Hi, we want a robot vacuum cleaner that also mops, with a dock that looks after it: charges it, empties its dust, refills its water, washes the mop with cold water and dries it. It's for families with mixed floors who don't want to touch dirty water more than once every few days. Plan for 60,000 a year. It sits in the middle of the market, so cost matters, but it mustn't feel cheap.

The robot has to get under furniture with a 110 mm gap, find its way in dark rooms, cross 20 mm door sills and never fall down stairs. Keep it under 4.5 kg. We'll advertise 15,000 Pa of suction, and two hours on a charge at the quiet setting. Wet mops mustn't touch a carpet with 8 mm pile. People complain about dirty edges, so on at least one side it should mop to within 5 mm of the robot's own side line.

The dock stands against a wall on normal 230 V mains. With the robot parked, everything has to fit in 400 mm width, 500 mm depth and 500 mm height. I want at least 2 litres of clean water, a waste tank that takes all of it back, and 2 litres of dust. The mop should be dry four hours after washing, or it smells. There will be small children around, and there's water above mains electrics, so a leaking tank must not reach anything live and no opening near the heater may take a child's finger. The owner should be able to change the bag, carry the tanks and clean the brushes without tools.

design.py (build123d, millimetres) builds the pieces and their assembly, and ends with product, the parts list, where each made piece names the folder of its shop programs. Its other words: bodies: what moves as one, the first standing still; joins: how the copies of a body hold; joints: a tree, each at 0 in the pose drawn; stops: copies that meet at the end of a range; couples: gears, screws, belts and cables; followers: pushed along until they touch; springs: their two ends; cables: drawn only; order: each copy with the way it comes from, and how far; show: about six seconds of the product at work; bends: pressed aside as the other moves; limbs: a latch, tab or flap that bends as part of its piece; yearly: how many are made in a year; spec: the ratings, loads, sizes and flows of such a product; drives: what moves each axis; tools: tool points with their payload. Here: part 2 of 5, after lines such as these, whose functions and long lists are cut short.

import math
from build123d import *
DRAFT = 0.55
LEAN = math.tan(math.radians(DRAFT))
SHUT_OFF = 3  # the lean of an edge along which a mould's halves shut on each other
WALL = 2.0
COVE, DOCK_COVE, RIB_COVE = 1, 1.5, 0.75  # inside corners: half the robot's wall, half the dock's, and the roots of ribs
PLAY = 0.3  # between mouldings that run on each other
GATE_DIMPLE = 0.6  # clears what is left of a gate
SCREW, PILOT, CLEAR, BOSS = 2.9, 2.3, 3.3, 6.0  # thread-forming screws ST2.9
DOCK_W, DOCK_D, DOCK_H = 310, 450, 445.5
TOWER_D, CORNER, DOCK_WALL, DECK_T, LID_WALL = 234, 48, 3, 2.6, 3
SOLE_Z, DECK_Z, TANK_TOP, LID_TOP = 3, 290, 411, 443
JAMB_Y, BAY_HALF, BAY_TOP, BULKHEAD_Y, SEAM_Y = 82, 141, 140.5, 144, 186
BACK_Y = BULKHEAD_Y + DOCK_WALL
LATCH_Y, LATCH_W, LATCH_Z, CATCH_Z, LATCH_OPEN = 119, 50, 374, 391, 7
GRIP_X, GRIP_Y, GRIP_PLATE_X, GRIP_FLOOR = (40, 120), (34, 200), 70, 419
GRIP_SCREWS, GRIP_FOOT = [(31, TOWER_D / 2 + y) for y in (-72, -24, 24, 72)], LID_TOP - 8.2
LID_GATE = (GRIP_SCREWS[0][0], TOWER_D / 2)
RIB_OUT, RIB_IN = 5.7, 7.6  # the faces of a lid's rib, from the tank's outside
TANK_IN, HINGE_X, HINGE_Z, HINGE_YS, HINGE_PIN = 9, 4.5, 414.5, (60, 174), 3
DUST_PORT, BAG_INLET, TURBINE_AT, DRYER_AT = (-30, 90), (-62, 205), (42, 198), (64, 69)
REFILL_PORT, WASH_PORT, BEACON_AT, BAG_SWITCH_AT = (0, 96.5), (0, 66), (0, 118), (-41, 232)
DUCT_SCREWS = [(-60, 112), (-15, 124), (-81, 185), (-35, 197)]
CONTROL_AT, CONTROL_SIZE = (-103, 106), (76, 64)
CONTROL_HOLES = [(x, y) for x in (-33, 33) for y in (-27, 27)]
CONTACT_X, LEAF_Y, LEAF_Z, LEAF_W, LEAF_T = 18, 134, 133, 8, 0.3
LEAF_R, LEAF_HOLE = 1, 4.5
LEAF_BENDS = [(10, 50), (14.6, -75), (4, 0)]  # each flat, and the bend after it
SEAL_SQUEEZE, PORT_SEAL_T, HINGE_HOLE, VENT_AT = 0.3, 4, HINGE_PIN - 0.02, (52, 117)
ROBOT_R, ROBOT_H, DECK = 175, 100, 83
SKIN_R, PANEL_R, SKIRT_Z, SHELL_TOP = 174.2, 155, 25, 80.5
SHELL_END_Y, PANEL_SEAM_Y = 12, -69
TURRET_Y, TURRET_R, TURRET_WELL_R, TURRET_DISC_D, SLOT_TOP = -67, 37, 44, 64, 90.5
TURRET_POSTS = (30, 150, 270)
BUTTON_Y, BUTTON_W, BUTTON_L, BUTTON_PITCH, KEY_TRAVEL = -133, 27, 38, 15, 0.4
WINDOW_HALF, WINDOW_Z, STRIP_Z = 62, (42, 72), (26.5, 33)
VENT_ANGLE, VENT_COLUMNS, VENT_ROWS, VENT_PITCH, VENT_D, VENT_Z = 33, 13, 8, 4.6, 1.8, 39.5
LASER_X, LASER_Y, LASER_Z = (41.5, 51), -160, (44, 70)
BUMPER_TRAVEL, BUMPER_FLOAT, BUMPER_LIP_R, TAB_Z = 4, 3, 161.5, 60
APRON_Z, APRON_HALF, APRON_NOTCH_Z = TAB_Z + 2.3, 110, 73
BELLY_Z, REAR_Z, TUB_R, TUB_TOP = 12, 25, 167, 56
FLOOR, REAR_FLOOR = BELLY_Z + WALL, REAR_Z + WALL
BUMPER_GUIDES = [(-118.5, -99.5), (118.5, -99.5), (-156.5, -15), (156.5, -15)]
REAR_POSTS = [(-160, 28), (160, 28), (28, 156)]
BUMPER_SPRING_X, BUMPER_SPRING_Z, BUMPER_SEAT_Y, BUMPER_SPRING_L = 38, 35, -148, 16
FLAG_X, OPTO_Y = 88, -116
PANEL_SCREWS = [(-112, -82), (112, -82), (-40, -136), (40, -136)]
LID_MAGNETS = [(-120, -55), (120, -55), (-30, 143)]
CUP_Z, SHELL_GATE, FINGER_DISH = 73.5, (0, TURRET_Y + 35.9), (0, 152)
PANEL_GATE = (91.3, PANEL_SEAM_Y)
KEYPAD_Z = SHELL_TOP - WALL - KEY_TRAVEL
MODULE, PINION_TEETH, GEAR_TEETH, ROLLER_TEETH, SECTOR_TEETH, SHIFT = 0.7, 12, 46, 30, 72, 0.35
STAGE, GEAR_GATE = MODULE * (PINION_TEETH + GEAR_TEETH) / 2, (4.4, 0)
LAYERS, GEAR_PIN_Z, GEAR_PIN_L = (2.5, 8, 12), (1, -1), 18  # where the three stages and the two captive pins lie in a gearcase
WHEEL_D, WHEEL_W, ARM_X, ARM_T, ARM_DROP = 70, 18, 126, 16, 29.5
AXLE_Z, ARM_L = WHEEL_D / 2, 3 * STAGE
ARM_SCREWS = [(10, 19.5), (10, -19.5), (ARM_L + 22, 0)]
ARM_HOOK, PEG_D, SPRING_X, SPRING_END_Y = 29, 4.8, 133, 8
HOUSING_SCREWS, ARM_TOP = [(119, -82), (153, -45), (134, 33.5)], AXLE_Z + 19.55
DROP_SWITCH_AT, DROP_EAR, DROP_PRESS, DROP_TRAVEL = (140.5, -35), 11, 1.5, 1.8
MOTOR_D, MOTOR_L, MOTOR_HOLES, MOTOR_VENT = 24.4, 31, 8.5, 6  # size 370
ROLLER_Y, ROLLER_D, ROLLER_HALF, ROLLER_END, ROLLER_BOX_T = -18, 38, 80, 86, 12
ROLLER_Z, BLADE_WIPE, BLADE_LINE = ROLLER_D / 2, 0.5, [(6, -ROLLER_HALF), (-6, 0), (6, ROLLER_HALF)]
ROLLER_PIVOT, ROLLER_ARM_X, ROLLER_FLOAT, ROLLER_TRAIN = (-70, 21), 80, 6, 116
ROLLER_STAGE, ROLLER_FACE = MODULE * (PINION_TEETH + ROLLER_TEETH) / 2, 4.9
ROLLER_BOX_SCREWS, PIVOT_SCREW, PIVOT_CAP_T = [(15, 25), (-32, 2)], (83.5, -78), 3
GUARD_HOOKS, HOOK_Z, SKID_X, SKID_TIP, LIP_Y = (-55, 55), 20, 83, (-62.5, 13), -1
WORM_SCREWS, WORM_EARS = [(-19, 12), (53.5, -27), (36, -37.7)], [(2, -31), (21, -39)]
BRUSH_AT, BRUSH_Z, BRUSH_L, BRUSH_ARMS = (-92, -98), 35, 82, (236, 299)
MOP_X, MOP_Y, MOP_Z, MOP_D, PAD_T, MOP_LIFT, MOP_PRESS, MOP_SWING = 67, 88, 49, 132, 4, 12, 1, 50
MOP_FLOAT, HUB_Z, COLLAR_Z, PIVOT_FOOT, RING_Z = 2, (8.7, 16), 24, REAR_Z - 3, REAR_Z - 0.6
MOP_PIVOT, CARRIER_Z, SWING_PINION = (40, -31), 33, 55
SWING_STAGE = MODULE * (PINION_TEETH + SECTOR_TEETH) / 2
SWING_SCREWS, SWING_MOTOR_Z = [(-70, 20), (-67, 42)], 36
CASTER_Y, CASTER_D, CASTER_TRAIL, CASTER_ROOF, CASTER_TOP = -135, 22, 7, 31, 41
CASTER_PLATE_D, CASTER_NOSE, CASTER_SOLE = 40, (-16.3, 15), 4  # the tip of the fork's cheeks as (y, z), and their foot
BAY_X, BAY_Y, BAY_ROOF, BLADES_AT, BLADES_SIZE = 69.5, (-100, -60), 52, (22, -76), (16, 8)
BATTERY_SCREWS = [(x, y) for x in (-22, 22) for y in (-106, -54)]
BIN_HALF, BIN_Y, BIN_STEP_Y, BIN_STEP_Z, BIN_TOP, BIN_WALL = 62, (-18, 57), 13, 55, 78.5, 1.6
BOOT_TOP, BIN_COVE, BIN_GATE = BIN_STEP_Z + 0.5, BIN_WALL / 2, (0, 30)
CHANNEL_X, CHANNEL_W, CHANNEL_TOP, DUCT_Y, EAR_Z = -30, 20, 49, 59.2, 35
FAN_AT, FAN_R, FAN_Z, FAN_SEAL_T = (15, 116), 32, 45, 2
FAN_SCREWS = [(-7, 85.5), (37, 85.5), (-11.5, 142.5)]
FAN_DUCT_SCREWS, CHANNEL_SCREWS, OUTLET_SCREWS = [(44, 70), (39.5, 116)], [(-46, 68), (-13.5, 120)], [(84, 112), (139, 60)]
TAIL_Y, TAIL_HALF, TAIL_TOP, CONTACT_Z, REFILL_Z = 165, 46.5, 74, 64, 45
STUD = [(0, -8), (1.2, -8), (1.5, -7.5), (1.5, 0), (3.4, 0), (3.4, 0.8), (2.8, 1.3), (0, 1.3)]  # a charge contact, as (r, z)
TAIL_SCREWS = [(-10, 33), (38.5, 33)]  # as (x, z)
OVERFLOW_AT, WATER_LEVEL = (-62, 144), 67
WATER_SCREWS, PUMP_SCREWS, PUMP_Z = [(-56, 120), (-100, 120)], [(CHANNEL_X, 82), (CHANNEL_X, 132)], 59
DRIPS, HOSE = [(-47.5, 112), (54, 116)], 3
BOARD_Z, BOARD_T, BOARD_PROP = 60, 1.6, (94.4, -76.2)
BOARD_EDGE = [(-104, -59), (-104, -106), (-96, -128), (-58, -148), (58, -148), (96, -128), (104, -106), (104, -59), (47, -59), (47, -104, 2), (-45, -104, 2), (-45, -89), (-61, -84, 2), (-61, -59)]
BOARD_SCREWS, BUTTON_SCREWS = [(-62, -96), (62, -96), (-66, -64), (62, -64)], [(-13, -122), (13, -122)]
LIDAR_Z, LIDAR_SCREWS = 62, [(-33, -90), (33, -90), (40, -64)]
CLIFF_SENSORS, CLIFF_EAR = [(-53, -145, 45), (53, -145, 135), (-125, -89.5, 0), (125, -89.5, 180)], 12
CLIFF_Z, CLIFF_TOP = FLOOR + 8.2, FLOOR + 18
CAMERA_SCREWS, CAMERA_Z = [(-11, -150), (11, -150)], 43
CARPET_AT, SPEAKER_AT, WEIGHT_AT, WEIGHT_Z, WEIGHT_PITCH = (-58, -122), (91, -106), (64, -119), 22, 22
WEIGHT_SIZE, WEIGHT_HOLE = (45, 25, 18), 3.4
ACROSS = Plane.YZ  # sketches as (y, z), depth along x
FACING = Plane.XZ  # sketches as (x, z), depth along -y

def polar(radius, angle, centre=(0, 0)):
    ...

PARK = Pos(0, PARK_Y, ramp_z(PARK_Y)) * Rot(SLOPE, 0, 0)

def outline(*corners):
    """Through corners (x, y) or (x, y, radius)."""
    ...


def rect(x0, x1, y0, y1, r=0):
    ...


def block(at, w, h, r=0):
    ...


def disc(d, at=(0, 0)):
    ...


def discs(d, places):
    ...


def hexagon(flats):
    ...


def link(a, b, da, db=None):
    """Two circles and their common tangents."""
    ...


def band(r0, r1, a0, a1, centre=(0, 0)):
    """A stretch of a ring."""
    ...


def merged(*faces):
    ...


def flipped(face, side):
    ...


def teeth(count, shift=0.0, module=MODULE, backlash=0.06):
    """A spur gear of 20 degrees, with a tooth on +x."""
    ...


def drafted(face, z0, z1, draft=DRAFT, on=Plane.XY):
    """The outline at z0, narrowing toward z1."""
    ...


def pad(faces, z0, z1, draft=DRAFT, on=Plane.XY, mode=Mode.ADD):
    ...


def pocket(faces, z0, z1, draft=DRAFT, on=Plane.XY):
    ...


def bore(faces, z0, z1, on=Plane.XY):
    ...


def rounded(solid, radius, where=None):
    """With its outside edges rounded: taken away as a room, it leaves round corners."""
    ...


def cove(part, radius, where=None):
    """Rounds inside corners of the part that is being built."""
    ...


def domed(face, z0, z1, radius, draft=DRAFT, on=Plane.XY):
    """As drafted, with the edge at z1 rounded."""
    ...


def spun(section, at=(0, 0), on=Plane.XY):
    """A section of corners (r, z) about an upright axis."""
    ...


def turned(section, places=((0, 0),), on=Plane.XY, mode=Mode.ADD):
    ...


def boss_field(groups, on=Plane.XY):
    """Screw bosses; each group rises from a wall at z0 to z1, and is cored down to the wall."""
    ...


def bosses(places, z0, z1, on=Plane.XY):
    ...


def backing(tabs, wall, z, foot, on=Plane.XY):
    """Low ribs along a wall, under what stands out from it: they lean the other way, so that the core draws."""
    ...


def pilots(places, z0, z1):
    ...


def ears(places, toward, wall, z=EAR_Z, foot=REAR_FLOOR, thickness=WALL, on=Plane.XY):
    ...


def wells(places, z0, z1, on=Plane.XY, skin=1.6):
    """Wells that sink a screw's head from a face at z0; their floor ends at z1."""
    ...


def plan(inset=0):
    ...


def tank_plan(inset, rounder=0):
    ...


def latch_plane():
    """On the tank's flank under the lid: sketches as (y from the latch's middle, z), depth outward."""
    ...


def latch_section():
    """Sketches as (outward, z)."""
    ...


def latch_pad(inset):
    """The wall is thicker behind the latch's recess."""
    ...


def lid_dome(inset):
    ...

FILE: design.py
def make_lid(side=1):
    flank, aloft = latch_plane(), lambda p: p.Z > TANK_TOP
    grip = lambda wall: outline((GRIP_X[0] - wall, GRIP_Y[0] - wall, 4 + wall), (GRIP_X[1] + wall, GRIP_Y[0] - wall, 26 + wall), (GRIP_X[1] + wall, GRIP_Y[1] + wall, 26 + wall), (GRIP_X[0] - wall, GRIP_Y[1] + wall, 4 + wall))
    with BuildPart() as part:
        add(lid_dome(0) & drafted(rect(0.2, 170, -9, 250), TANK_TOP, LID_TOP + 1))
        # A rib carries the gasket; it parts the room round the grip from the gutter along the hinge, and from the groove for the tank's rim
        rib = drafted(tank_plan(RIB_OUT), LID_TOP, TANK_TOP - 8)
        add((rib & drafted(plan(), TANK_TOP - 9, TANK_TOP + 1, 0)).solid())
        dome = lid_dome(LID_WALL)
        dome = dome.fillet(30, dome.edges().group_by(Axis.Z)[-1])
        room = rounded(dome - domed(grip(LID_WALL), LID_TOP, GRIP_FLOOR - LID_WALL, DOCK_COVE + LID_WALL, 3), DOCK_COVE, aloft) & drafted(tank_plan(RIB_IN, 1.5), TANK_TOP - 9, LID_TOP + 1)
        gutter = dome & drafted(rect(0.2 + WALL, TANK_IN + RIB_OUT + (LID_TOP - TANK_TOP + 1) * LEAN, -9, 250), TANK_TOP - 1, LID_TOP)
        add([rounded(cell.solid(), COVE, aloft) for cell in (room, gutter)], mode=Mode.SUBTRACT)
        pocket(tank_plan(RIB_IN, 1.5), TANK_TOP - 9, TANK_TOP)
        add((dome & drafted(rect(TANK_IN, 170, -9, 250) - rect(0, 30, 11, TOWER_D - 11), TANK_TOP - 1, LID_TOP)).solid() - rib, mode=Mode.SUBTRACT)
        knuckles = [drafted(rect(0.5, HINGE_X + 4.3, y - 2.2, y + 2.2), LID_TOP, HINGE_Z - 3.9) for y in HINGE_YS]
        add([(s & lid_dome(1).fuse(drafted(plan(1), TANK_TOP - 9, TANK_TOP, 0))).solid() for s in knuckles])
        add(domed(grip(0), LID_TOP + 0.01, GRIP_FLOOR, DOCK_COVE, 3), mode=Mode.SUBTRACT)
        # The latch
        blade = outline((-2.4, TANK_TOP + 8), (-2.4, TANK_TOP), (-2.02, LATCH_Z - 1), (-0.82, LATCH_Z - 1), (-0.45, TANK_TOP), (-0.45, TANK_TOP + 8))
        add((drafted(rect(-LATCH_W / 2, LATCH_W / 2, LATCH_Z, TANK_TOP + 7, 5), -3, 1, 0, flank) & drafted(blade, -LATCH_W, LATCH_W, 0, latch_section())).solid())
        bore(block((0, CATCH_Z + 0.3), 24, 4, 1.9), 1, -3, flank)
        # Hinge eyes: one half is open toward the seam, the other downward, and together they hold the pin
        bore([rect(-1, 2.9, y + s * 3.6 - 1.7, y + s * 3.6 + 1.7) for y in HINGE_YS for s in (-1, 1)], TANK_TOP - 1, HINGE_Z + 5)
        for y in HINGE_YS:
            bore(link((-5, HINGE_Z), (HINGE_X, HINGE_Z), HINGE_PIN + PLAY), -y - 2.6, -y, FACING)
            bore(link((HINGE_X, HINGE_Z - 9), (HINGE_X, HINGE_Z), HINGE_PIN + PLAY + 0.2, HINGE_PIN + PLAY), -y, -y + 2.6, FACING)
        # Cups for the grip plate's bosses
        pad(discs(10, GRIP_SCREWS), LID_TOP - 1, GRIP_FOOT - WALL)
        pocket(discs(6.7, GRIP_SCREWS), LID_TOP + 1, GRIP_FOOT)
        bore(discs(CLEAR, GRIP_SCREWS), GRIP_FOOT - 3, LID_TOP)
        if side > 0:
            bore(disc(2, VENT_AT), GRIP_FLOOR - 5, GRIP_FLOOR + 1)  # lets air in as the water is drawn
        else:
            mirror(about=Plane.YZ, mode=Mode.REPLACE)
    return part.part


def make_grip_plate():
    """Symmetric, so that one piece serves both lids; its origin lies on the tower's middle."""
    half, middle = (GRIP_Y[1] - GRIP_Y[0]) / 2, TOWER_D / 2
    with BuildPart() as part:
        pad(outline((0.6, -half - 2, 2), (GRIP_PLATE_X, -half - 2, 3), (GRIP_PLATE_X, half + 2, 3), (0.6, half + 2, 2)), LID_TOP, DOCK_H)
        fillet(part.edges().group_by(Axis.Z)[-1], 1.5)
        pad(rect(GRIP_PLATE_X - 4, GRIP_PLATE_X - 2, 2 - half, half - 2), LID_TOP + 0.5, LID_TOP - 10)
        pad(discs(3.6, [(GRIP_PLATE_X - 2.4, 9 * k) for k in range(-8, 9)]), LID_TOP + 0.5, LID_TOP - 9)
        bosses([(x, y - middle) for x, y in GRIP_SCREWS], LID_TOP, GRIP_FOOT)
        pocket(disc(9, (LID_GATE[0], LID_GATE[1] - middle)), LID_TOP, LID_TOP + GATE_DIMPLE, 30)  # clears the lid's gate
    return part.part


def lip_seal(lip, collar, seat, z0, z1):
    """A collar round a lid's rib, with a thin lip that wipes the wall; 40 Shore A."""
    with BuildPart() as part:
        pad(lip, z0, z0 + 0.9, 0)
        pad(collar, z0, z1, 0)
        bore(seat, z0 - 1, z1 + 1)
    return part.part


def make_lid_gasket(side=1):
    lip, collar = ((tank_plan(inset) - latch_pad(0.3)).face() for inset in (2.65, 4.4))
    return lip_seal(*(flipped(face, side) for face in (lip, collar, tank_plan(6.05))), TANK_TOP - 7.5, TANK_TOP - 3.5)


# ---- The dock's ducts, seals and contacts ----
def make_dust_duct():
    with BuildPart() as part:
        pad(link(DUST_PORT, BAG_INLET, 38), -BACK_Y, -BACK_Y - 28, on=FACING)
        fillet(part.edges().group_by(Axis.Y)[-1], 8)
        middle = lambda at: (DUST_PORT[0] + (at[1] - DUST_PORT[1]) * (BAG_INLET[0] - DUST_PORT[0]) / (BAG_INLET[1] - DUST_PORT[1]), at[1])
        ears(DUCT_SCREWS, [middle(at) for at in DUCT_SCREWS], link(DUST_PORT, BAG_INLET, 38.4), -BACK_Y - 8, -BACK_Y, -WALL, FACING)
        room = drafted(link(DUST_PORT, BAG_INLET, 34), -BACK_Y + 1, -BACK_Y - 26, on=FACING)
        add(room.fillet(6, room.edges().group_by(Axis.Y)[-1]), mode=Mode.SUBTRACT)
        bore(discs(CLEAR, DUCT_SCREWS), -BACK_Y - 7, -BACK_Y - 11, FACING)
    return part.part


BOOT_END = TAIL_Y + PORT_SEAL_T * (1 - SEAL_SQUEEZE)  # in the parked robot's frame


def port_boot(shape, hole, sleeve, passage):
    """A rubber sleeve from the bulkhead toward the parked robot's tail; its bead buttons in behind the wall."""
    with BuildPart() as part:
        pad(shape(sleeve), -BULKHEAD_Y, -BULKHEAD_Y + 26, 0, FACING)
        pad(shape(hole + 0.3), -BULKHEAD_Y, -BACK_Y, 0, FACING)
        pad(shape(hole + 1), -BACK_Y, -BACK_Y - 1.5, 20, FACING)
        bore(shape(passage), -BACK_Y - 2, -BULKHEAD_Y + 27, FACING)
        bore(rect(-60, 60, 100, BOOT_END), 0, 90, Plane(PARK))
    return part.part


def make_dust_boot():
    return port_boot(lambda w: block(DUST_PORT, w, w, w / 2 - 6.5), 23, 25.4, 19.4)


def make_refill_boot():
    return port_boot(lambda d: disc(d, REFILL_PORT), 8, 10, 4)


def foam_ring(outer, inner, thickness):
    with BuildPart() as part:
        pad(outer, 0, thickness, 0)
        bore(inner, -1, thickness + 1)
    return part.part


def make_dust_seal():
    return foam_ring(block((0, 0), 28, 28, 7), block((0, 0), 19.4, 19.4, 3.2), PORT_SEAL_T)


def make_refill_seal():
    return foam_ring(disc(12.5), disc(4), PORT_SEAL_T)


def make_tank_seal():
    """Its barb catches under the deck, which squeezes it onto its hose."""
    with BuildPart() as part:
        turned([(4, -12), (5.4, -12), (5.6, -6.5), (6.6, -4), (6.15, -3.7), (6.15, 0), (7.5, 0), (7.5, 3.5), (6.2, 6), (4, 6)])
    return part.part


def make_turbine_seal():
    with BuildPart() as part:
        pad(disc(62), 0, 6, 0)
        bore(disc(44), -1, 7)
    return part.part


def make_turbine_filter():
    with BuildPart() as part:
        pad(block((0, 0), 64, 64, 5), 0, 5, 0)
    return part.part


def make_contact_leaf():
    """Its foot lies on z = 0 and runs along x; the bends rise toward +z."""
    with BuildPart() as part:
        at, heading, low, high = Vector(0, 0), 0, [], []
        across = lambda: Vector(*polar(LEAF_T, heading + 90))
        for flat, bend in LEAF_BENDS:
            end = at + Vector(*polar(flat, heading))
            low.append(Edge.make_line(at, end))
            high.append(Edge.make_line(at + across(), end + across()))
            at = end
            if bend:
                r, side = (LEAF_R + LEAF_T, 1) if bend > 0 else (LEAF_R, -1)
                centre = tuple(at + Vector(*polar(r, heading + 90 * side)))[:2]
                arc = lambda radius: Edge.make_three_point_arc(*(polar(radius, heading - 90 * side + bend * k / 2, centre) for k in range(3)))
                low.append(arc(r))
                high.append(arc(r - side * LEAF_T))
                heading += bend
                at = Vector(*polar(r, heading - 90 * side, centre))
        section = Face(Wire(low + high + [Edge.make_line((0, 0), (0, LEAF_T)), Edge.make_line(at, at + across())]))
        pad(section, -LEAF_W / 2, LEAF_W / 2, 0, FACING)
        bore(disc(CLEAR, (LEAF_HOLE, 0)), -1, 1)
    return part.part


def make_control_board():
    with BuildPart() as part:
        pad(block((0, 0), *CONTROL_SIZE), 0, BOARD_T, 0)
        bore(discs(3.2, CONTROL_HOLES), -1, 3)
    return part.part


# ---- Where the robot's units lie ----
def arm_frame(side):
    """At the wheel arm's pivot: x toward the axle, z outboard."""
    return Plane((side * ARM_X, -ARM_L, AXLE_Z), x_dir=(0, 1, 0), z_dir=(side, 0, 0)).location


def mop_frame(side, z=0):
    """On a mop's spindle; side 1 is the robot's left."""
    return Pos(side * MOP_X, MOP_Y, z) * Rot(0, 0, 0 if side > 0 else -90)


def spot(frame, at):
    return tuple((frame * Pos(*at)).position)[:2]


def both(places):
    return [(side * x, y) for side in (1, -1) for x, y in places]


ROLLER_FRAME = Plane((ROLLER_END, ROLLER_Y, ROLLER_Z), x_dir=(0, 1, 0), z_dir=(1, 0, 0)).location
ROLLER_IDLER, ROLLER_MOTOR = polar(ROLLER_STAGE, ROLLER_TRAIN), polar(ROLLER_STAGE + STAGE, ROLLER_TRAIN)
BRUSH_FRAME = Pos(*BRUSH_AT, BRUSH_Z)
SWING_AT = spot(mop_frame(-1), MOP_PIVOT)
SWING_MOTOR_AT = spot(mop_frame(-1), polar(SWING_STAGE, SWING_PINION, MOP_PIVOT))
TURRET_SCREWS = [polar(TURRET_R + 3.5, a, (0, TURRET_Y)) for a in TURRET_POSTS]
BUTTONS = [(0, BUTTON_Y + s * BUTTON_PITCH / 2) for s in (-1, 1)]
DROP_SCREW = (DROP_SWITCH_AT[0], DROP_SWITCH_AT[1] + DROP_EAR)
CLIFF_SCREWS = [polar(CLIFF_EAR, a, (x, y)) for x, y, a in CLIFF_SENSORS]
WEIGHT_SCREWS = [(WEIGHT_AT[0] + s * WEIGHT_PITCH / 2, WEIGHT_AT[1]) for s in (-1, 1)]
VENTS = [(polar(SKIN_R, VENT_ANGLE + math.degrees(VENT_PITCH / SKIN_R) * (k - VENT_COLUMNS // 2))[1], VENT_Z + VENT_PITCH * row) for k in range(VENT_COLUMNS) for row in range(VENT_ROWS)]
WHEEL_IN = ARM_X - WHEEL_W - 2.5


# ---- The robot's shells ----
def wheel_well(side, wall):
    w, y = wall, -ARM_L - 16.5
    return flipped(outline((WHEEL_IN - w, -44 - w), (ARM_X - 0.5 - w, -44 - w), (ARM_X - 0.5 - w, y - w), (144.8 + w / 2, y - w), (147.2 + w, -68), (147.2 + w, 27 + w), (ARM_X + 0.3 + w, 27 + w), (ARM_X + 0.3 + w, 37 + w), (WHEEL_IN - w, 37 + w)), side)


def battery_door(grow):
    return merged(rect(-BAY_X - 3 - grow, BAY_X + 3 + grow, BAY_Y[0] - 3 - grow, BAY_Y[1] + 3 + grow, 2 + grow), *(link(a, b, 9 + 2 * grow) for a, b in zip(BATTERY_SCREWS[::2], BATTERY_SCREWS[1::2])))


def tub_notches(reach=200):
    """Where the tub's wall is left off: behind the bumper's window, and over the raised floor."""
    return [drafted(rect(-68, 68, -reach, -140), TUB_TOP + 1, 29, SHUT_OFF), drafted(rect(-reach, reach, SHELL_END_Y - 2.1, reach), TUB_TOP + 1, REAR_FLOOR, SHUT_OFF)]


def arm_saddle(side, beyond=1):
    return drafted(disc(29, (-ARM_L, AXLE_Z)), side * (WHEEL_IN - 3), side * (ARM_X + beyond), 0, ACROSS)


def make_chassis():
    tub = lambda w: spun([(0, BELLY_Z + w), (150 - w / 3, BELLY_Z + w), (TUB_R - 0.3 - w, REAR_Z - 1 + w / 2, 2 * COVE * (w == WALL)), (TUB_R - w, TUB_TOP + w), (0, TUB_TOP + w)])
    ahead = lambda y: drafted(rect(-200, 200, -200, y), TUB_TOP + 3, BELLY_Z - 1)
    bay = lambda w: rect(-BAY_X - w, BAY_X + w, BAY_Y[0] - w, BAY_Y[1] + w, 2 + w)
    caster, reach = (0, CASTER_Y), math.hypot(*MOP_PIVOT)
    with BuildPart() as part:
        # The tub, and the raised floor over the mops
        add((tub(0) & ahead(SHELL_END_Y)).solid() - (tub(WALL) & ahead(SHELL_END_Y - WALL)).solid())
        pocket(rect(-TUB_R + 2.2, TUB_R - 2.2, 5, 20), TUB_TOP + 1, REAR_FLOOR)
        add(tub_notches(), mode=Mode.SUBTRACT)
        pad((disc(2 * SKIN_R - 5.2) & rect(-180, 180, SHELL_END_Y - 1, TAIL_Y - 0.3)) - [rect(s * TUB_R - s * 3, s * 180, 0, SHELL_END_Y + 0.2) for s in (-1, 1)], REAR_Z, REAR_FLOOR, 0)
        # Wells for the wheels, the caster and the battery
        add([(drafted(wheel_well(s, WALL), BELLY_Z, AXLE_Z) & (tub(0.5) & ahead(SHELL_END_Y - 0.5)).solid()).solid() for s in (1, -1)])
        add([(drafted(wheel_well(s, WALL) & rect(-160, 160, SHELL_END_Y - 1, 26), REAR_Z + 0.5, BELLY_Z) & tub(0.5)).solid() for s in (1, -1)])
        add([drafted(wheel_well(s, WALL), BELLY_Z, AXLE_Z) & drafted(rect(-160, 160, 5, 60), REAR_Z + 0.5, TUB_TOP, 0) for s in (1, -1)])
        pad([flipped(rect(WHEEL_IN - 2, WHEEL_IN + 0.2, -ARM_L - 17.5, -45), s) for s in (1, -1)], FLOOR - 0.5, AXLE_Z)
        add((domed(disc(49.4, caster), BELLY_Z, CASTER_ROOF + WALL, WALL) & tub(0.5)).solid())
        cove(part, COVE, lambda p: math.dist((p.X, p.Y), caster) < 26)
        cove(part, COVE, lambda p: abs(p.X) < WHEEL_IN - 1 and p.Y > SHELL_END_Y - 1 and p.Z < REAR_Z + 0.1)
        cove(part, COVE, lambda p: WHEEL_IN - 3 < abs(p.X) < ARM_X - WALL and p.Y < SHELL_END_Y - 3 and abs(p.Z - FLOOR) < 0.01)
        cove(part, COVE, lambda p: WHEEL_IN - 3 < abs(p.X) < 150 and p.Y > SHELL_END_Y and p.Z > REAR_FLOOR - 0.1)
        pad(battery_door(WALL), FLOOR - 0.5, FLOOR + WALL)
        pad(bay(WALL), FLOOR, BAY_ROOF + WALL)
        pocket([wheel_well(s, 0) for s in (1, -1)], BELLY_Z - 1, AXLE_Z + 1)
        add(domed(disc(45.4, caster), BELLY_Z - 1, CASTER_ROOF, COVE), mode=Mode.SUBTRACT)
        bore(battery_door(PLAY), BELLY_Z - 1, FLOOR)
        add(domed(bay(0), BELLY_Z, BAY_ROOF, COVE), mode=Mode.SUBTRACT)
        bore(block(BLADES_AT, *BLADES_SIZE, 1), BAY_ROOF - 1, BAY_ROOF + 3)
        add([arm_saddle(s) for s in (1, -1)], mode=Mode.SUBTRACT)
        pad(disc(10.4, caster), CASTER_ROOF + 1, CASTER_TOP)
        pad(disc(10, caster), CASTER_ROOF + 1, CASTER_ROOF - 2)
        pocket(disc(6.5, caster), CASTER_ROOF - 3, CASTER_TOP + 1)
        # The roller's opening, with slots for the guard's skids, and the saddles and rests of its arms
        skids = [rect(s * SKID_X - 2.1, s * SKID_X + 2.1, SKID_TIP[0] - 1.2, ROLLER_Y, 1) for s in (1, -1)]
        bore(merged(rect(-ROLLER_END - 5, ROLLER_END + 15.5, ROLLER_Y - 28, SHELL_END_Y - WALL - 0.6, 2), *skids), BELLY_Z - 1, FLOOR + 1)
        pad([flipped(rect(ROLLER_ARM_X + 0.2, ROLLER_ARM_X + 3.8, ROLLER_PIVOT[0] - 6, ROLLER_PIVOT[0] + 5), s) for s in (1, -1)], FLOOR - 0.5, ROLLER_PIVOT[1])
        for s in (1, -1):
            bore(disc(5.3, ROLLER_PIVOT), s * ROLLER_ARM_X, s * (ROLLER_END + 1), ACROSS)
        pad([block((s * (ROLLER_ARM_X - 1.6), -57), 3, 6) for s in (1, -1)], FLOOR - 0.5, ROLLER_PIVOT[1] - 5)
        # Seats of the side brush, the left mop and the swinging mop
        pad(disc(19.4, BRUSH_AT), FLOOR - 0.5, BRUSH_Z - 8)
        pocket(disc(15.4, BRUSH_AT), BRUSH_Z - 7, BELLY_Z - 1)
        pivots = [spot(mop_frame(s), MOP_PIVOT) for s in (1, -1)]
        pad(disc(10.4, pivots[0]), REAR_Z + 0.5, PIVOT_FOOT)
        pad(disc(10.4, pivots[1]), REAR_Z + 0.5, PIVOT_FOOT + 0.2)
        bore(discs(6.2, pivots), REAR_Z - 6, REAR_FLOOR + 1)
        home = math.degrees(math.atan2(MOP_Y - SWING_AT[1], -MOP_X - SWING_AT[0]))
        slot = merged(band(reach - 9.8, reach + 9.8, home, home + MOP_SWING, SWING_AT), *(disc(19.6, polar(reach, home + a, SWING_AT)) for a in (0, MOP_SWING)))
        bore([slot, disc(19.6, (MOP_X, MOP_Y))], REAR_Z - 1, REAR_FLOOR + 1)
        pad(discs(5.6, DRIPS), REAR_FLOOR - 0.5, REAR_FLOOR + 5)
        bore([*discs(HOSE, DRIPS), disc(5, OVERFLOW_AT)], REAR_Z - 1, REAR_FLOOR + 6)
        # Guides for the bin, seats for the bumper's springs, lugs for the tail plate
        pad([block((s * (BIN_HALF + 0.8), 29), 1.8, 8) for s in (1, -1)], REAR_FLOOR - 0.5, REAR_FLOOR + 8)
        pad(block((0, BIN_STEP_Y - 1.2), 90, 1.6), REAR_FLOOR - 0.5, REAR_FLOOR + 6)
        pocket(disc(8, BIN_GATE), REAR_FLOOR, REAR_FLOOR - GATE_DIMPLE, 30)
        cradle = [((0, 1.1), 12, 2.6, 5), ((-4, -1.5), 1.9, 5, 3), ((4, -1.5), 1.9, 5, 3), ((0, -1.5), 1.9, 5, -3.1)]
        add([(drafted(block((s * BUMPER_SPRING_X + u, BUMPER_SEAT_Y + v), w, d), FLOOR, BUMPER_SPRING_Z + h) & tub(0.5)).solid() for (u, v), w, d, h in cradle for s in (1, -1)])
        pad([block((x, TAIL_Y - 6.3), 6, 8.6) for x, z in TAIL_SCREWS], REAR_FLOOR - 0.5, TAIL_SCREWS[0][1] + 3)
        bore(discs(PILOT, TAIL_SCREWS), -TAIL_Y, -TAIL_Y + 10, FACING)
        # Windows and seats of the sensors that face the floor, and of the speaker
        cliffs = lambda w, h, r: [Pos(x, y) * Rot(0, 0, a) * block((0, 0), w, h, r) for x, y, a in CLIFF_SENSORS]
        add([(drafted(seat, BELLY_Z, CLIFF_Z) & tub(0.5)).solid() for seat in cliffs(15.4, 9.4, 3.4)])
        pocket(cliffs(12.5, 6.5, 2.1), BELLY_Z - 1, CLIFF_Z + 3)
        pad([disc(17.4, CARPET_AT), disc(23.6, SPEAKER_AT)], FLOOR - 0.5, FLOOR + 3, 0)
        bore(disc(14.1, CARPET_AT), BELLY_Z - 1, FLOOR + 4)
        bore(disc(20.2, SPEAKER_AT), FLOOR, FLOOR + 4)
        bore([block((SPEAKER_AT[0], SPEAKER_AT[1] + 4 * k), 12, 1.8, 0.8) for k in (-1, 0, 1)], BELLY_Z - 1, FLOOR + 1)
        # Bosses
        low_ears = FAN_DUCT_SCREWS + CHANNEL_SCREWS + OUTLET_SCREWS + WATER_SCREWS + both(HOUSING_SCREWS[2:])
        stems = [(spot(BRUSH_FRAME, WORM_EARS[0]), FLOOR + 6, BRUSH_Z - 2), (spot(BRUSH_FRAME, WORM_EARS[1]), FLOOR + 4, BRUSH_Z - 2)] + [(at, REAR_Z - 1, AXLE_Z) for at in both(HOUSING_SCREWS[1:2])]
        boss_field([(low_ears, REAR_FLOOR, EAR_Z), (FAN_SCREWS, REAR_FLOOR, FAN_Z), (SWING_SCREWS, REAR_FLOOR, SWING_MOTOR_Z), (both(HOUSING_SCREWS[:1]), FLOOR, AXLE_Z),
                    (CLIFF_SCREWS, FLOOR, CLIFF_Z), (WEIGHT_SCREWS, FLOOR, WEIGHT_Z), (both([PIVOT_SCREW]), FLOOR, ROLLER_PIVOT[1]),
                    (LIDAR_SCREWS, BAY_ROOF + WALL, LIDAR_Z), (BOARD_SCREWS, BAY_ROOF + WALL, BOARD_Z),
                    (BUTTON_SCREWS, BOARD_Z - 8, BOARD_Z), (CAMERA_SCREWS, CASTER_ROOF + WALL, CAMERA_Z), *(([at], z0, z1) for at, z0, z1 in stems)])
        add([(drafted(disc(6.6, at), BELLY_Z, z) & tub(0.5)).solid() for at, z, _ in stems])
        add([drafted(disc(3.2, at), BELLY_Z - 1, z - WALL) for at, z, _ in stems], mode=Mode.SUBTRACT)
        bore(discs(PILOT, BOARD_SCREWS), BOARD_Z - 7, BOARD_Z - 1)
        pad([block(at, 7, 2.4) for at in both([BOARD_PROP])], FLOOR - 0.5, BOARD_Z)  # under the board's plugs
        pad(discs(6.8, BUTTON_SCREWS), CASTER_ROOF + 1, BOARD_Z - 8.2)
        pocket(discs(3.2, BUTTON_SCREWS), CASTER_ROOF - 1, BOARD_Z - 10)
        add([(drafted(block((s * 149.6, HOUSING_SCREWS[1][1]), 3.6, 5.4), BELLY_Z, AXLE_Z - 0.2) & tub(0.5)).solid() for s in (1, -1)])
        pad(discs(BOSS + 0.3, BATTERY_SCREWS), FLOOR + 1, FLOOR + 9.6)
        bore(discs(PILOT, BATTERY_SCREWS), FLOOR - 1, FLOOR + 8)
        # Wells for the upper shell's screws
        add([(drafted(disc(10.8, at), BELLY_Z, TAB_Z) & tub(0.5).fuse(drafted(disc(330), TUB_TOP - 1, TAB_Z + 1, 0))).solid() for at in BUMPER_GUIDES])
        pocket(discs(7.6, BUMPER_GUIDES), BELLY_Z - 1, TAB_Z - WALL)
        bore(discs(CLEAR, BUMPER_GUIDES), TAB_Z - 3, TAB_Z + 1)
        wells(REAR_POSTS, REAR_Z, TAB_Z)
        feet = [(BRUSH_AT, 10, FLOOR), (caster, 6, CASTER_ROOF + WALL), *((at, 6, REAR_FLOOR) for at in REAR_POSTS)]
        cove(part, RIB_COVE, lambda p: any(math.dist(tuple(p), (*at, z)) < r for at, r, z in feet))
    return part.part


def cups(places, depth_z, inside):
    pad(discs(inside + 3.4, places), SHELL_TOP - 1, depth_z - 1.8)
    pocket(discs(inside, places), SHELL_TOP + 1, depth_z)


def button_oval(inset):
    return Pos(0, BUTTON_Y) * Face(Wire([Edge.make_ellipse(BUTTON_L / 2 - inset, BUTTON_W / 2 - inset)])).rotate(Axis.Z, 90)


def shell_room():
    under, top_r = SHELL_TOP - WALL, SKIN_R - 0.55
    return spun([(0, SKIRT_Z - 1), (SKIN_R - 2.1, SKIRT_Z - 1), (top_r - 2.1, DECK - 3), (top_r - 3.1, DECK - WALL), (PANEL_R + 2.4, DECK - WALL), (PANEL_R + 2.2, under), (0, under)])


def shell_notches(reach=200):
    """What the shell's walls leave open: for the chassis' floor, for the bumper's tabs, behind the bumper's window, and for the tail plate."""
    notches = ((SKIN_R - 2.3, -reach, 20, REAR_FLOOR + 0.2), (PANEL_R + 7.5, -reach, 20, APRON_Z), (APRON_HALF, -reach, -88, APRON_NOTCH_Z), (TAIL_HALF + 3.2, TAIL_Y - 7, reach, TAIL_TOP))
    return [drafted(rect(-half, half, y0, y1), SKIRT_Z - 1, top, SHUT_OFF) for half, y0, y1, top in notches]

def make_upper_shell():
    under, top_r = SHELL_TOP - WALL, SKIN_R - 0.55
    skin = [(0, SKIRT_Z), (SKIN_R, SKIRT_Z), (top_r, DECK - 1.8), (top_r - 1.8, DECK), (PANEL_R + 0.6, DECK), (PANEL_R + 0.4, SHELL_TOP), (0, SHELL_TOP)]
    behind = lambda y: drafted(rect(-200, 200, y, 200), SKIRT_Z - 2, DECK + 1)
    with BuildPart() as part:
        # The rear half, with its end walls
        add((spun(skin) & behind(SHELL_END_Y)).solid() - (shell_room() & behind(SHELL_END_Y + WALL)).solid())
        pocket(rect(-PANEL_R + 1, PANEL_R - 1, 0, 20), SKIRT_Z - 1, under)
        # The front half lies inside the bumper
        apron = [(0, SHELL_TOP), (PANEL_R + 1.9, SHELL_TOP), (PANEL_R + 2.1, APRON_Z)]
        front = spun([*apron, (PANEL_R + 0.1, APRON_Z), (PANEL_R - 0.1, under, COVE), (0, under)])
        add((front & drafted(rect(-200, 200, -200, SHELL_END_Y + 1.5), 0, DECK, 0)).solid())
        add(shell_notches(), mode=Mode.SUBTRACT)
        # Posts; what stands outside the apron leans as the apron does
        boss_field([(BUMPER_GUIDES, under, TAB_Z), (REAR_POSTS, DECK - WALL, TAB_Z)])
        add([drafted(disc(BOSS + 2, at), APRON_Z, under + 1, 0).cut(drafted(disc(BOSS - 0.3, at), APRON_Z, SHELL_TOP), spun([*apron, (0, APRON_Z)])) for at in BUMPER_GUIDES], mode=Mode.SUBTRACT)
        # Openings for the lidar and the bin
        pad(rect(-BIN_HALF - 5, BIN_HALF + 5, BIN_Y[0] - 2.6, BIN_Y[1] - 2, 6), under + 0.5, under - 3, 0)
        bore([disc(2 * TURRET_R - 6, (0, TURRET_Y)), rect(-BIN_HALF - 3, BIN_HALF + 3, BIN_Y[0] - 0.6, BIN_Y[1] + 4.2, 4)], under - 4, DECK)
        # Seats for the buttons, and cups for the panel's and the turret's bosses and the lid's magnets
        pad(button_oval(-3.8), under + 0.5, KEYPAD_Z - 2.2, 0)
        bore(button_oval(-1.8), SHELL_TOP - 1, DECK)
        bore(button_oval(0.4), KEYPAD_Z - 2 * KEY_TRAVEL, DECK)
        bore(discs(7, BUTTONS), under - 4, DECK)
        cups(PANEL_SCREWS + TURRET_SCREWS, CUP_Z, 6.6)
        bore(discs(CLEAR, PANEL_SCREWS + TURRET_SCREWS), CUP_Z - 3, CUP_Z + 1)
        pad(discs(13, LID_MAGNETS), under + 0.5, SHELL_TOP - 4.4)
        pad(discs(9.4, LID_MAGNETS), under, SHELL_TOP - 7.2)
        bore(discs(9.6, LID_MAGNETS), SHELL_TOP - 2.6, DECK)
        bore(discs(6.1, LID_MAGNETS), SHELL_TOP - 5.6, DECK)
        # A dish for the finger that lifts the rear lid
        dish = block(FINGER_DISH, 33.4, 21.4, 9.7)
        pad(dish, SHELL_TOP - 0.5, under - 2.8)
        pad(dish - disc(2 * PANEL_R + 2), SHELL_TOP - 1, DECK - 1, 0)
        pocket(block(FINGER_DISH, 30, 18, 8), DECK + 0.1, under - 1, 3)
        pad(disc(3.4, SHELL_GATE), SHELL_TOP - 1, DECK, 3)  # takes the sprue
        # Vents in both flanks
        bore(discs(VENT_D, VENTS), -180, 180, ACROSS)
    return part.part


def panel(y0, y1):
    with BuildPart() as part:
        shape = lambda inset: (disc(2 * (PANEL_R - inset)) & rect(-170, 170, y0 + inset, y1 - inset)) - disc(2 * (TURRET_WELL_R + inset), (0, TURRET_Y))
        pad(shape(0), SHELL_TOP, DECK, 3)
        bore(shape(2.2), SHELL_TOP - 1, DECK - 1.8)
    return part.part


def make_front_panel():
    with BuildPart() as part:
        add(panel(-170, PANEL_SEAM_Y - 0.1))
        bore(button_oval(-0.15), SHELL_TOP, DECK + 1)
        bore(button_oval(-1.7), SHELL_TOP - 1, DECK - 1.8)
        bosses(PANEL_SCREWS, DECK - 1.8, CUP_Z)
    return part.part


def make_rear_lid():
    with BuildPart() as part:
        add(panel(PANEL_SEAM_Y + 0.1, 170))
        pocket([block(at, 14, 2 * GATE_DIMPLE + 0.4) for at in both([PANEL_GATE])], SHELL_TOP, DECK - 1.1, 3)  # clears the front panel's gate, on either side of the lidar
        pad(discs(9.1, LID_MAGNETS), DECK - 1.5, SHELL_TOP - 2.3)
        bore(discs(6.1, LID_MAGNETS), SHELL_TOP - 3, SHELL_TOP + 0.4)
        pad([block((0, y), 80, 1.2) for y in (-8, 48)], DECK - 1.5, BIN_TOP + 1.9, 0)  # keep the bin down
    return part.part


def make_turret_cap():
    r, centre = TURRET_R, (0, TURRET_Y)
    with BuildPart() as part:
        turned([(0, ROBOT_H - 0.5), (TURRET_DISC_D / 2 + 0.15, ROBOT_H - 0.5), (TURRET_DISC_D / 2 + 0.2, ROBOT_H), (r - 3.6, ROBOT_H, 1), (r - 0.3, SLOT_TOP + 2), (r - 0.2, SLOT_TOP), (r - 2.1, SLOT_TOP), (r - 4.8, ROBOT_H - 2.4, COVE), (0, ROBOT_H - 2.4)], [centre])
        turned([(r + 0.8, SHELL_TOP), (TURRET_WELL_R - 0.5, SHELL_TOP), (TURRET_WELL_R - 0.7, DECK - 0.2), (r + 4, DECK - 0.8), (r + 0.9, DECK - 0.8)], [centre])
        post = spun([(r - 1.85, SHELL_TOP), (r - 0.08, SHELL_TOP), (r - 0.2, SLOT_TOP), (r - 0.6, SLOT_TOP + 1), (r - 2, SLOT_TOP + 1)]) & drafted(rect(20, 50, -2.4, 2.4), SLOT_TOP + 1, SHELL_TOP, 3)
        foot = spun([(r - 0.8, SHELL_TOP), (r + 2.4, SHELL_TOP), (r + 2.4, DECK - 1.2), (r - 0.8, DECK + 3)]) & drafted(rect(20, 50, -1.7, 1.7), SHELL_TOP, ROBOT_H, 3)
        add([Pos(*centre) * Rot(0, 0, a) * shape.solid() for a in TURRET_POSTS for shape in (post, foot)])
        pad(discs(5.3, TURRET_SCREWS), SHELL_TOP + 0.5, CUP_Z, 1)
        pilots(TURRET_SCREWS, CUP_Z - 0.1, SHELL_TOP)
    return part.part


def oval_post(inset, z0, z1):
    """Narrows toward z1."""
    return Solid.make_loft([Pos(0, 0, z) * button_oval(inset + abs(z - z0) * 2 * LEAN).outer_wire() for z in (z0, z1)])


def make_button_ring():
    with BuildPart() as part:
        add(oval_post(0, SHELL_TOP - 1, DECK + 0.2))
        pad(button_oval(-1.5), SHELL_TOP - 1, DECK - 1.8, 0)
        add(oval_post(3.3, DECK + 1, SHELL_TOP - 2), mode=Mode.SUBTRACT)
    return part.part


def make_keypad():
    """It floats on the two switches, and rocks to the end that is pressed."""
    with BuildPart() as part:
        add(oval_post(3.55, KEYPAD_Z, DECK + 0.1))
        pad(button_oval(1), KEYPAD_Z, KEYPAD_Z + 1, 0)
        bore(button_oval(5), KEYPAD_Z - 1, DECK - 1.9)
        pad(discs(2.8, BUTTONS), DECK - 1, BOARD_Z + BOARD_T + 13, 1)
    return part.part


def window_plan(back):
    """All that lies ahead of a line that runs back behind the window's face."""
    return outline((-75, -190), (75, -190), (75, -154.3 + back), (46, -164.5 + back), (40, -166.6 + back), (-40, -166.6 + back), (-46, -164.5 + back), (-75, -154.3 + back))


def window_opening():
    return drafted(rect(-WINDOW_HALF - 2.5, WINDOW_HALF + 2.5, WINDOW_Z[0] - 1.3, WINDOW_Z[1] + 1.3, 7), 176, 150, 8, FACING)


LIP_UNDERSIDE = [(BUMPER_LIP_R, DECK - 1.4), (SKIN_R - 4.55, DECK - 1.8)]  # as (r, z)


def tab_room(at, z):
    """Bounds one of the bumper's tabs and its hanger, down to z."""
    x, y = at
    return drafted(flipped(rect(abs(x) - 10, 180, y - (31 if y < -50 else 14), y + 8), x), DECK, z, SHUT_OFF)


def bumper_mouth():
    """The opening between the flanges on the bumper's ends."""
    return drafted(rect(2.6 - SKIN_R, SKIN_R - 2.6, -20, 200), STRIP_Z[1], DECK, SHUT_OFF)


def make_bumper():
    r, top_r, (z0, z1) = SKIN_R, SKIN_R - 0.55, WINDOW_Z
    inside = drafted(disc(2 * r - 2.6), SKIRT_Z, DECK - 1, 0)
    with BuildPart() as part:
        turned([(r - 2.2, SKIRT_Z), (r - 0.1, SKIRT_Z), (r, STRIP_Z[1]), (top_r, DECK - 3), (top_r - 3.2, DECK + 0.2), (BUMPER_LIP_R + 0.1, DECK + 0.5), *LIP_UNDERSIDE, (top_r - 2.2, DECK - 3.8)])
        # A narrow flange inside each end
        add(((inside & drafted(rect(-200, 200, -2.2, 5), STRIP_Z[1], DECK - 1.5, -DRAFT)).solid().cut(bumper_mouth(), spun([(r, DECK - 5), (r, DECK), (r - 5, DECK)]))).solids())
        add([drafted(rect(-200, 200, -0.3, 200), STRIP_Z[1], z, -DRAFT) for z in (SKIRT_Z - 1, DECK + 1)], mode=Mode.SUBTRACT)
        pocket(band(r - 0.85, r + 2, 181.6, 358.4), STRIP_Z[1], SKIRT_Z - 1, -DRAFT)
        # The window's frame and its flared opening
        frame = drafted(rect(-WINDOW_HALF - 2, WINDOW_HALF + 2, z0 - 2.4, z1 + 2.4, 7), 180, 150, on=FACING) & drafted(window_plan(0), 0, 90, 0)
        add((frame.solid() & inside).solid())
        add(window_opening(), mode=Mode.SUBTRACT)
        # Tabs that hang from the lip and ride on the upper shell's posts, flags for the bump sensors, spring seats
        lip, low = BUMPER_LIP_R, TAB_Z + 0.1
        hanger = spun([(135, low), (lip + 1.7, low), (lip + 2.1, DECK - 1), (lip + 1, DECK - 1), LIP_UNDERSIDE[0], (lip - 0.3, low + WALL), (135, low + WALL)])
        add([(hanger & tab_room(at, TAB_Z)).solid() for at in BUMPER_GUIDES])
        flags = [drafted(block((s * FLAG_X, BOARD_Z + 7), 1.8, 4.6), 160, -OPTO_Y + BUMPER_TRAVEL / 2, on=FACING) for s in (1, -1)]
        seats = [(s * BUMPER_SPRING_X, BUMPER_SPRING_Z) for s in (1, -1)]
        seat_y = BUMPER_SPRING_L - BUMPER_SEAT_Y
        ribs = [drafted(block(at, 12, 2.2), 172, seat_y, on=FACING) for at in seats] + [drafted(block(at, 2, 4.6), 172, seat_y - 4, on=FACING) for at in seats]
        add([(s & inside).solid() for s in flags + ribs])
        # The tabs' windows are triangles: the springs centre the bumper in their tips, a knock on one side skews it, and one on a flank cams it back
        for x, y in BUMPER_GUIDES:
            tip, left, right = (x, y - 0.15), *((x + s * BUMPER_FLOAT, y - BUMPER_TRAVEL + 0.15) for s in (1, -1))
            window = merged(*(link(a, b, BOSS + 0.4) for a, b in ((tip, left), (left, right), (right, tip))))
            bore(window & disc(2 * lip - 1), TAB_Z - 1, TAB_Z + 3)
    return part.part


def make_bumper_strip():
    r, (z0, z1), end = SKIN_R - 0.85, STRIP_Z, -5.4
    with BuildPart() as part:
        turned([(r, z0), (ROBOT_R, z0), (ROBOT_R - 0.1, z1 - 0.5), (ROBOT_R - 0.6, z1), (r, z1)])
        pad(outline((-190, z0 - 1), (end, z0 - 1), (end - 0.1, z1 + 0.1, 3), (-190, z1 + 0.1)), -190, 190, 0, ACROSS, Mode.INTERSECT)
    return part.part


def make_sensor_window():
    with BuildPart() as part:
        pad(window_plan(1.7) - window_plan(0), WINDOW_Z[0] - 1.6, WINDOW_Z[1] + 1.6, 0)
        pad(rect(-WINDOW_HALF - 1.4, WINDOW_HALF + 1.4, WINDOW_Z[0] - 1.6, WINDOW_Z[1] + 1.6, 6), 150, 170, on=FACING, mode=Mode.INTERSECT)
        # Niches for the two line lasers
        niche = lambda s, w: flipped(rect(LASER_X[0] - w, LASER_X[1] + w, LASER_Z[0] - w, LASER_Z[1] + w, 0.6 + w), s)
        add([(drafted(niche(s, 1.5), 168, -LASER_Y - 1.5, 1, FACING) - drafted(window_plan(1), 0, DECK, 0)).solid() for s in (1, -1)])
        pocket([niche(s, 0) for s in (1, -1)], 168, -LASER_Y, 1, FACING)
    return part.part


def make_tail_plate():
    contacts, face = [(-CONTACT_X, CONTACT_Z), (CONTACT_X, CONTACT_Z)], -TAIL_Y
    with BuildPart() as part:
        pad(rect(-TAIL_HALF, TAIL_HALF, REAR_FLOOR + 0.1, DECK - 2.3, 2), face, face + WALL, 0, FACING)
        pad(discs(6.4, contacts) + [disc(5.8, (0, REFILL_Z))], face + 1, face + 6, on=FACING)
        pad(block((0, CONTACT_Z), 19.4, 13.4, 2), face + 1, face + 5, 0, FACING)
        bore(block((0, CONTACT_Z), 16.2, 10.2, 0.5), face + WALL, face + 6, FACING)
        port = rect(CHANNEL_X - CHANNEL_W / 2 + 0.5, CHANNEL_X + CHANNEL_W / 2 - 0.5, REAR_FLOOR + 2.2, CHANNEL_TOP - 1, 3)
        bore(discs(2.95, contacts) + discs(CLEAR, TAIL_SCREWS) + [disc(HOSE, (0, REFILL_Z)), port, block((0, CONTACT_Z), 10, 7, 2)], face - 1, face + 7, FACING)
        pocket(discs(3.3, contacts) + [disc(HOSE + 0.3, (0, REFILL_Z))], face + 6.1, face + 3, 2, FACING)
        # Room for the emptying channel's gate, at the foot of either of its walls
        pocket(discs(4.4, [(CHANNEL_X + s * (CHANNEL_W / 2 + 1), REAR_FLOOR + 0.6) for s in (1, -1)]), face + WALL, face + WALL - GATE_DIMPLE, 10, FACING)
    return part.part


def make_contact_stud():
    with BuildPart() as part:
        turned(STUD)
    return part.part


def make_battery_cover():
    with BuildPart() as part:
        pad(battery_door(0), FLOOR, BELLY_Z, 0)
        bore(discs(CLEAR, BATTERY_SCREWS), BELLY_Z - 1, FLOOR + 1)
    return part.part


def make_counterweight():
    with BuildPart() as part:
        pad(block((0, 0), *WEIGHT_SIZE[:2]), 0, WEIGHT_SIZE[2], 0)
        bore(discs(WEIGHT_HOLE, [(-WEIGHT_PITCH / 2, 0), (WEIGHT_PITCH / 2, 0)]), -1, WEIGHT_SIZE[2] + 1)
    return part.part


def make_main_board():
    with BuildPart() as part:
        pad(outline(*BOARD_EDGE), 0, BOARD_T, 0)
        bore(discs(3.2, BOARD_SCREWS + BUTTON_SCREWS), -1, 3)
    return part.part


# ---- Wheel modules ----
def arm_outline(inset):
    return merged(link((0, 0), (STAGE, 0), 30 - 2 * inset, 39 - 2 * inset), link((STAGE, 0), (ARM_L, 0), 39 - 2 * inset))


def motor_holes(at, angle):
    return [polar(MOTOR_HOLES, angle + a, at) for a in (90, 270)]


def make_arm_case(side=1):
    axle, pins = (ARM_L, 0), [(STAGE, 0), (2 * STAGE, 0)]
    with BuildPart() as part:
        pad(merged(arm_outline(0), *discs(BOSS + 0.4, ARM_SCREWS)), ARM_T, 0)
        # The motor's sleeve is the arm's trunnion
        pad(disc(28.6), 0.5, -23)
        pocket(disc(25.3), -24, 0)
        pad(disc(23, axle), 0.5, -4.6)
        pad(disc(5, pins[1]), 0.5, -2, 0)
        # The spring's lever and peg
        pad(outline((-8.5, side * 9), (3.5, side * 9), (3.5, side * 16), (3, side * (ARM_HOOK + 3), 2.5), (-3, side * (ARM_HOOK + 3), 2.5), (-8.5, side * 16)), 0.3, 3.3, 0)
        pad(disc(PEG_D + 0.07, (0, side * ARM_HOOK)), 3, 15)
        backing([rect(-8.5, 3.5, 0, side * 20)], arm_outline(-0.2), 3.3, ARM_T)
        pocket(arm_outline(1.9), ARM_T + 0.1, WALL)
        pad(disc(6, pins[0]), 1, LAYERS[1] - 1.7)
        pad(disc(5, pins[1]), 1, LAYERS[0] - 0.2, 0)
        pocket(disc(19.3, axle), WALL + 0.5, 0, 3)
        bore(disc(18.94, axle), -3, 0)
        bore([disc(16.4, axle), disc(6.5), *discs(2.8, motor_holes((0, 0), 0))], -5, 3)
        for at, z in zip(pins, GEAR_PIN_Z):
            bore(disc(1.94, at), z, 7)
        pilots(ARM_SCREWS, ARM_T + 0.1, ARM_T - 8.6)
        pocket(discs(2.6, ARM_SCREWS), -0.1, ARM_T - 10.2, 1)
    return part.part


def make_arm_cover():
    with BuildPart() as part:
        pad(merged(arm_outline(0), *discs(BOSS + 0.4, ARM_SCREWS)), ARM_T, ARM_T + WALL, 0)
        pad([band(11.8, 13.04, 115, 245), band(16.3, 17.54, -65, 65, (ARM_L, 0))], ARM_T + 0.5, ARM_T - 1.5, 0)  # locate it in the arm
        pad(disc(5.6, (2 * STAGE, 0)), ARM_T + 0.5, LAYERS[2] - 0.3)
        pad(disc(5.6, (STAGE, 0)), ARM_T + 0.5, ARM_T - 0.3, 0)
        pad(disc(8), ARM_T + 1, ARM_T + 4.7, 0)  # holds the arm against the well's wall
        bore(disc(4.6), ARM_T - 1, ARM_T + 2.9)
        pad(disc(5, (STAGE, 0)), ARM_T + 1, ARM_T + 4.1, 0)
        for k, z in enumerate(GEAR_PIN_Z, 1):
            bore(disc(2.1, (k * STAGE, 0)), 10, z + GEAR_PIN_L + 0.1)
        bore(discs(CLEAR, ARM_SCREWS) + [disc(5.2, (ARM_L, 0))], 10, ARM_T + 3)
    return part.part


def make_pinion():
    with BuildPart() as part:
        pad(teeth(PINION_TEETH, SHIFT), 0, 6, 0)
        turned([(0, 0), (1.3, 0), (0.97, 0.4), (0.97, 6), (0, 6)], mode=Mode.SUBTRACT)
    return part.part


def d_section(grow):
    """The shaft of an N20 gear motor: 3 across, and 2.5 over its flat."""
    return disc(3 + 2 * grow) & rect(-2, 1 + grow, -2, 2)


def make_swing_pinion():
    with BuildPart() as part:
        pad(teeth(PINION_TEETH, SHIFT), 0, 6, 0)
        bore(d_section(-0.03), -1, 7)
    return part.part


def make_compound_gear():
    """The wheel stands on z = 0, its pinion below."""
    with BuildPart() as part:
        pad(teeth(GEAR_TEETH, -SHIFT), 0, 3.5, 0)
        pad(teeth(PINION_TEETH, SHIFT), 0, -5.5, 0)
        bore(disc(25) - disc(7), 2.2, 4)
        pad(disc(2.4, GEAR_GATE), 2, 3.5, 0)  # takes the gate, clear of the thrust faces
        bore(disc(2.12), -6, 4)
    return part.part


def make_output_gear():
    z = LAYERS[0]
    with BuildPart() as part:
        pad(teeth(GEAR_TEETH, -SHIFT), z, z + 5, 0)
        bore(disc(25), z + 2.5, z + 6)
        turned([(0, -3), (4.7, -3), (5.02, -2.7), (5.02, WALL), (6.2, WALL), (6.2, z + 0.5), (3, z + 2.5), (2.85, ARM_T - 0.3), (2.5, ARM_T - 0.3), (2.5, ARM_T + 1.6), (2.2, ARM_T + WALL), (0, ARM_T + WALL)])
        pad(hexagon(7.9), -2.9, -10.8)
        bore(disc(PILOT), -12, -2)
        pocket(disc(2.6), ARM_T + 2.1, -0.4)
    return part.part


def make_wheel_rim():
    z0, z1 = -1 - WHEEL_W, -1
    with BuildPart() as part:
        turned([(0, z0 + 4), (8, z0 + 4, COVE), (10, z0), (29.8, z0), (30, z0 + 9), (29.8, z1), (28, z1), (27.8, z0 + 2, COVE), (11, z0 + 2, COVE), (9, z0 + 6), (6.7, z0 + 8), (6.3, -3), (0, -3)])
        pad([Rot(0, 0, 60 * k + 30) * rect(6, 28.6, -0.7, 0.7) for k in range(6)], z0 + 1.5, z0 + 11, mode=Mode.ADD)
        cove(part, 0.6, lambda p: p.Z < z0 + 10.9 and math.hypot(p.X, p.Y) > 9)
        pocket(hexagon(8.1), -2.9, -11)
        pocket(disc(9), z0 - 1, -13, 3)
        bore(disc(CLEAR), z0, 0)
    return part.part


def make_tyre():
    z0, z1, r = -1 - WHEEL_W, -1, WHEEL_D / 2
    middle = (z0 + z1) / 2
    with BuildPart() as part:
        turned([(29.8, z0), (r - 2.4, z0), (r - 2.2, middle), (r - 2.4, z1), (29.8, z1), (30, middle)])
        for end, phase in ((z0, 0), (z1, 9)):
            pad([band(r - 3, r, 18 * k + phase - 5.5, 18 * k + phase + 5.5) for k in range(20)], middle, end + (0.4 if end == z0 else -0.4))
    return part.part


def make_wheel_housing(side=1):
    arm_top, z = ARM_TOP, AXLE_Z
    hood = lambda w: (drafted(rect(WHEEL_IN - w, ARM_X + 0.3 + w, -44 - w, 37 + w), z - (w == 0), 80) & drafted(outline((-50, 20), (43, 20), (38.5 + w, 72 + w, 24 + w), (-45.5 - w, 72 + w, 24 + w)), 90, 140, 0, ACROSS)).solid()
    with BuildPart() as part:
        add(hood(WALL))
        pad(rect(ARM_X, 147.2 + WALL, -38, 27 + WALL), z, arm_top + WALL)
        add((drafted(disc(33, (-ARM_L, z)), 90, 140, 0, ACROSS) & drafted(rect(WHEEL_IN - WALL, ARM_X - 0.4, -80, -44), z, 60)).solid())
        pad([link(HOUSING_SCREWS[0], (119, -75), 8), link(HOUSING_SCREWS[1], (149, -33), 8, 3), link(HOUSING_SCREWS[2], (134, 28), 8)], z, z + WALL, 0)
        add(rounded(hood(0), COVE, lambda p: p.Z > z), mode=Mode.SUBTRACT)
        add(rounded(drafted(rect(ARM_X - 0.6, 147.2, -80, 27), z - 1, arm_top), COVE, lambda p: p.X > 146 and p.Z > z), mode=Mode.SUBTRACT)
        pocket(rect(ARM_X - 0.6, 147.2, -80, -43.1), z, 80)  # the arm's lever stops here
        bore(disc(29, (-ARM_L, z)), 90, ARM_X, ACROSS)
        bore(discs(CLEAR, HOUSING_SCREWS), z - 1, z + 3)
        # The spring's hook, buttressed to the hood and ribbed toward the spring, and the drop switch's boss
        pad(rect(ARM_X + 1, SPRING_X + 5, SPRING_END_Y + 0.2, SPRING_END_Y + 2.6), arm_top + 1, z + ARM_HOOK - 1.2)
        rib = outline((SPRING_END_Y - 16, arm_top + 1), (SPRING_END_Y + 1, arm_top + 1), (SPRING_END_Y + 1, z + ARM_HOOK - 3.8), (SPRING_END_Y - 2, z + ARM_HOOK - 3.8))
        add((drafted(rib, SPRING_X - 2, SPRING_X + 2, 0, ACROSS) & drafted(rect(SPRING_X - 1.1, SPRING_X + 1.1, -20, 20), arm_top, 70)).solid())
        pad(rect(SPRING_X - 2, SPRING_X + 2, SPRING_END_Y - 0.05, SPRING_END_Y + 4), arm_top + 1, z + ARM_HOOK + 4)
        pad(rect(SPRING_X - 1.7, SPRING_X + 1.7, SPRING_END_Y + 3, SPRING_END_Y + 6.5), z + ARM_HOOK + 2, z + ARM_HOOK + 4, 0)
        pad(rect(SPRING_X - 1.7, SPRING_X + 1.7, SPRING_END_Y + 3, SPRING_END_Y + 4.2), z + ARM_HOOK + 2, arm_top + 1)
        bore(rect(SPRING_X - 2.4, SPRING_X + 2.4, SPRING_END_Y + 4.1, SPRING_END_Y + 7.2), arm_top - 1, arm_top + 3)
        bosses([DROP_SCREW], arm_top + WALL, arm_top + 10.2)
        if side < 0:
            mirror(about=Plane.YZ, mode=Mode.REPLACE)
    return part.part


def make_caster_fork():
    """Its cheeks slope from above the belly to the wheel's foot, and lift the wheel onto a sill."""
    axle, top = (CASTER_TRAIL, CASTER_D / 2), CASTER_ROOF - 2.2
    with BuildPart() as part:
        pad(disc(CASTER_PLATE_D), top - 4.8, top - 2.4, 0)
        ear = outline((CASTER_NOSE[0] - 0.2, top - 4), (*CASTER_NOSE, 1), (axle[0] - 4, CASTER_SOLE, 3), (axle[0] + 5, CASTER_SOLE, 3), (axle[0] + 6.5, top - 4))
        add([(drafted(ear, s * 7, s * 12, 0, ACROSS) & drafted(flipped(rect(7.3, 10.5, -20, 20), s), top - 4, 0)).solid() for s in (1, -1)])
        turned([(0, top - 3), (5, top - 3), (4.8, top), (3.1, top), (2.98, CASTER_TOP - 0.2), (2.7, CASTER_TOP + 0.2), (0, CASTER_TOP + 0.2)])
        bore(disc(PILOT), CASTER_TOP - 9.4, CASTER_TOP + 1)
        pocket(disc(3), top - 5, CASTER_TOP - 11)
        bore(disc(2.94, axle), -12, 12, ACROSS)
    return part.part
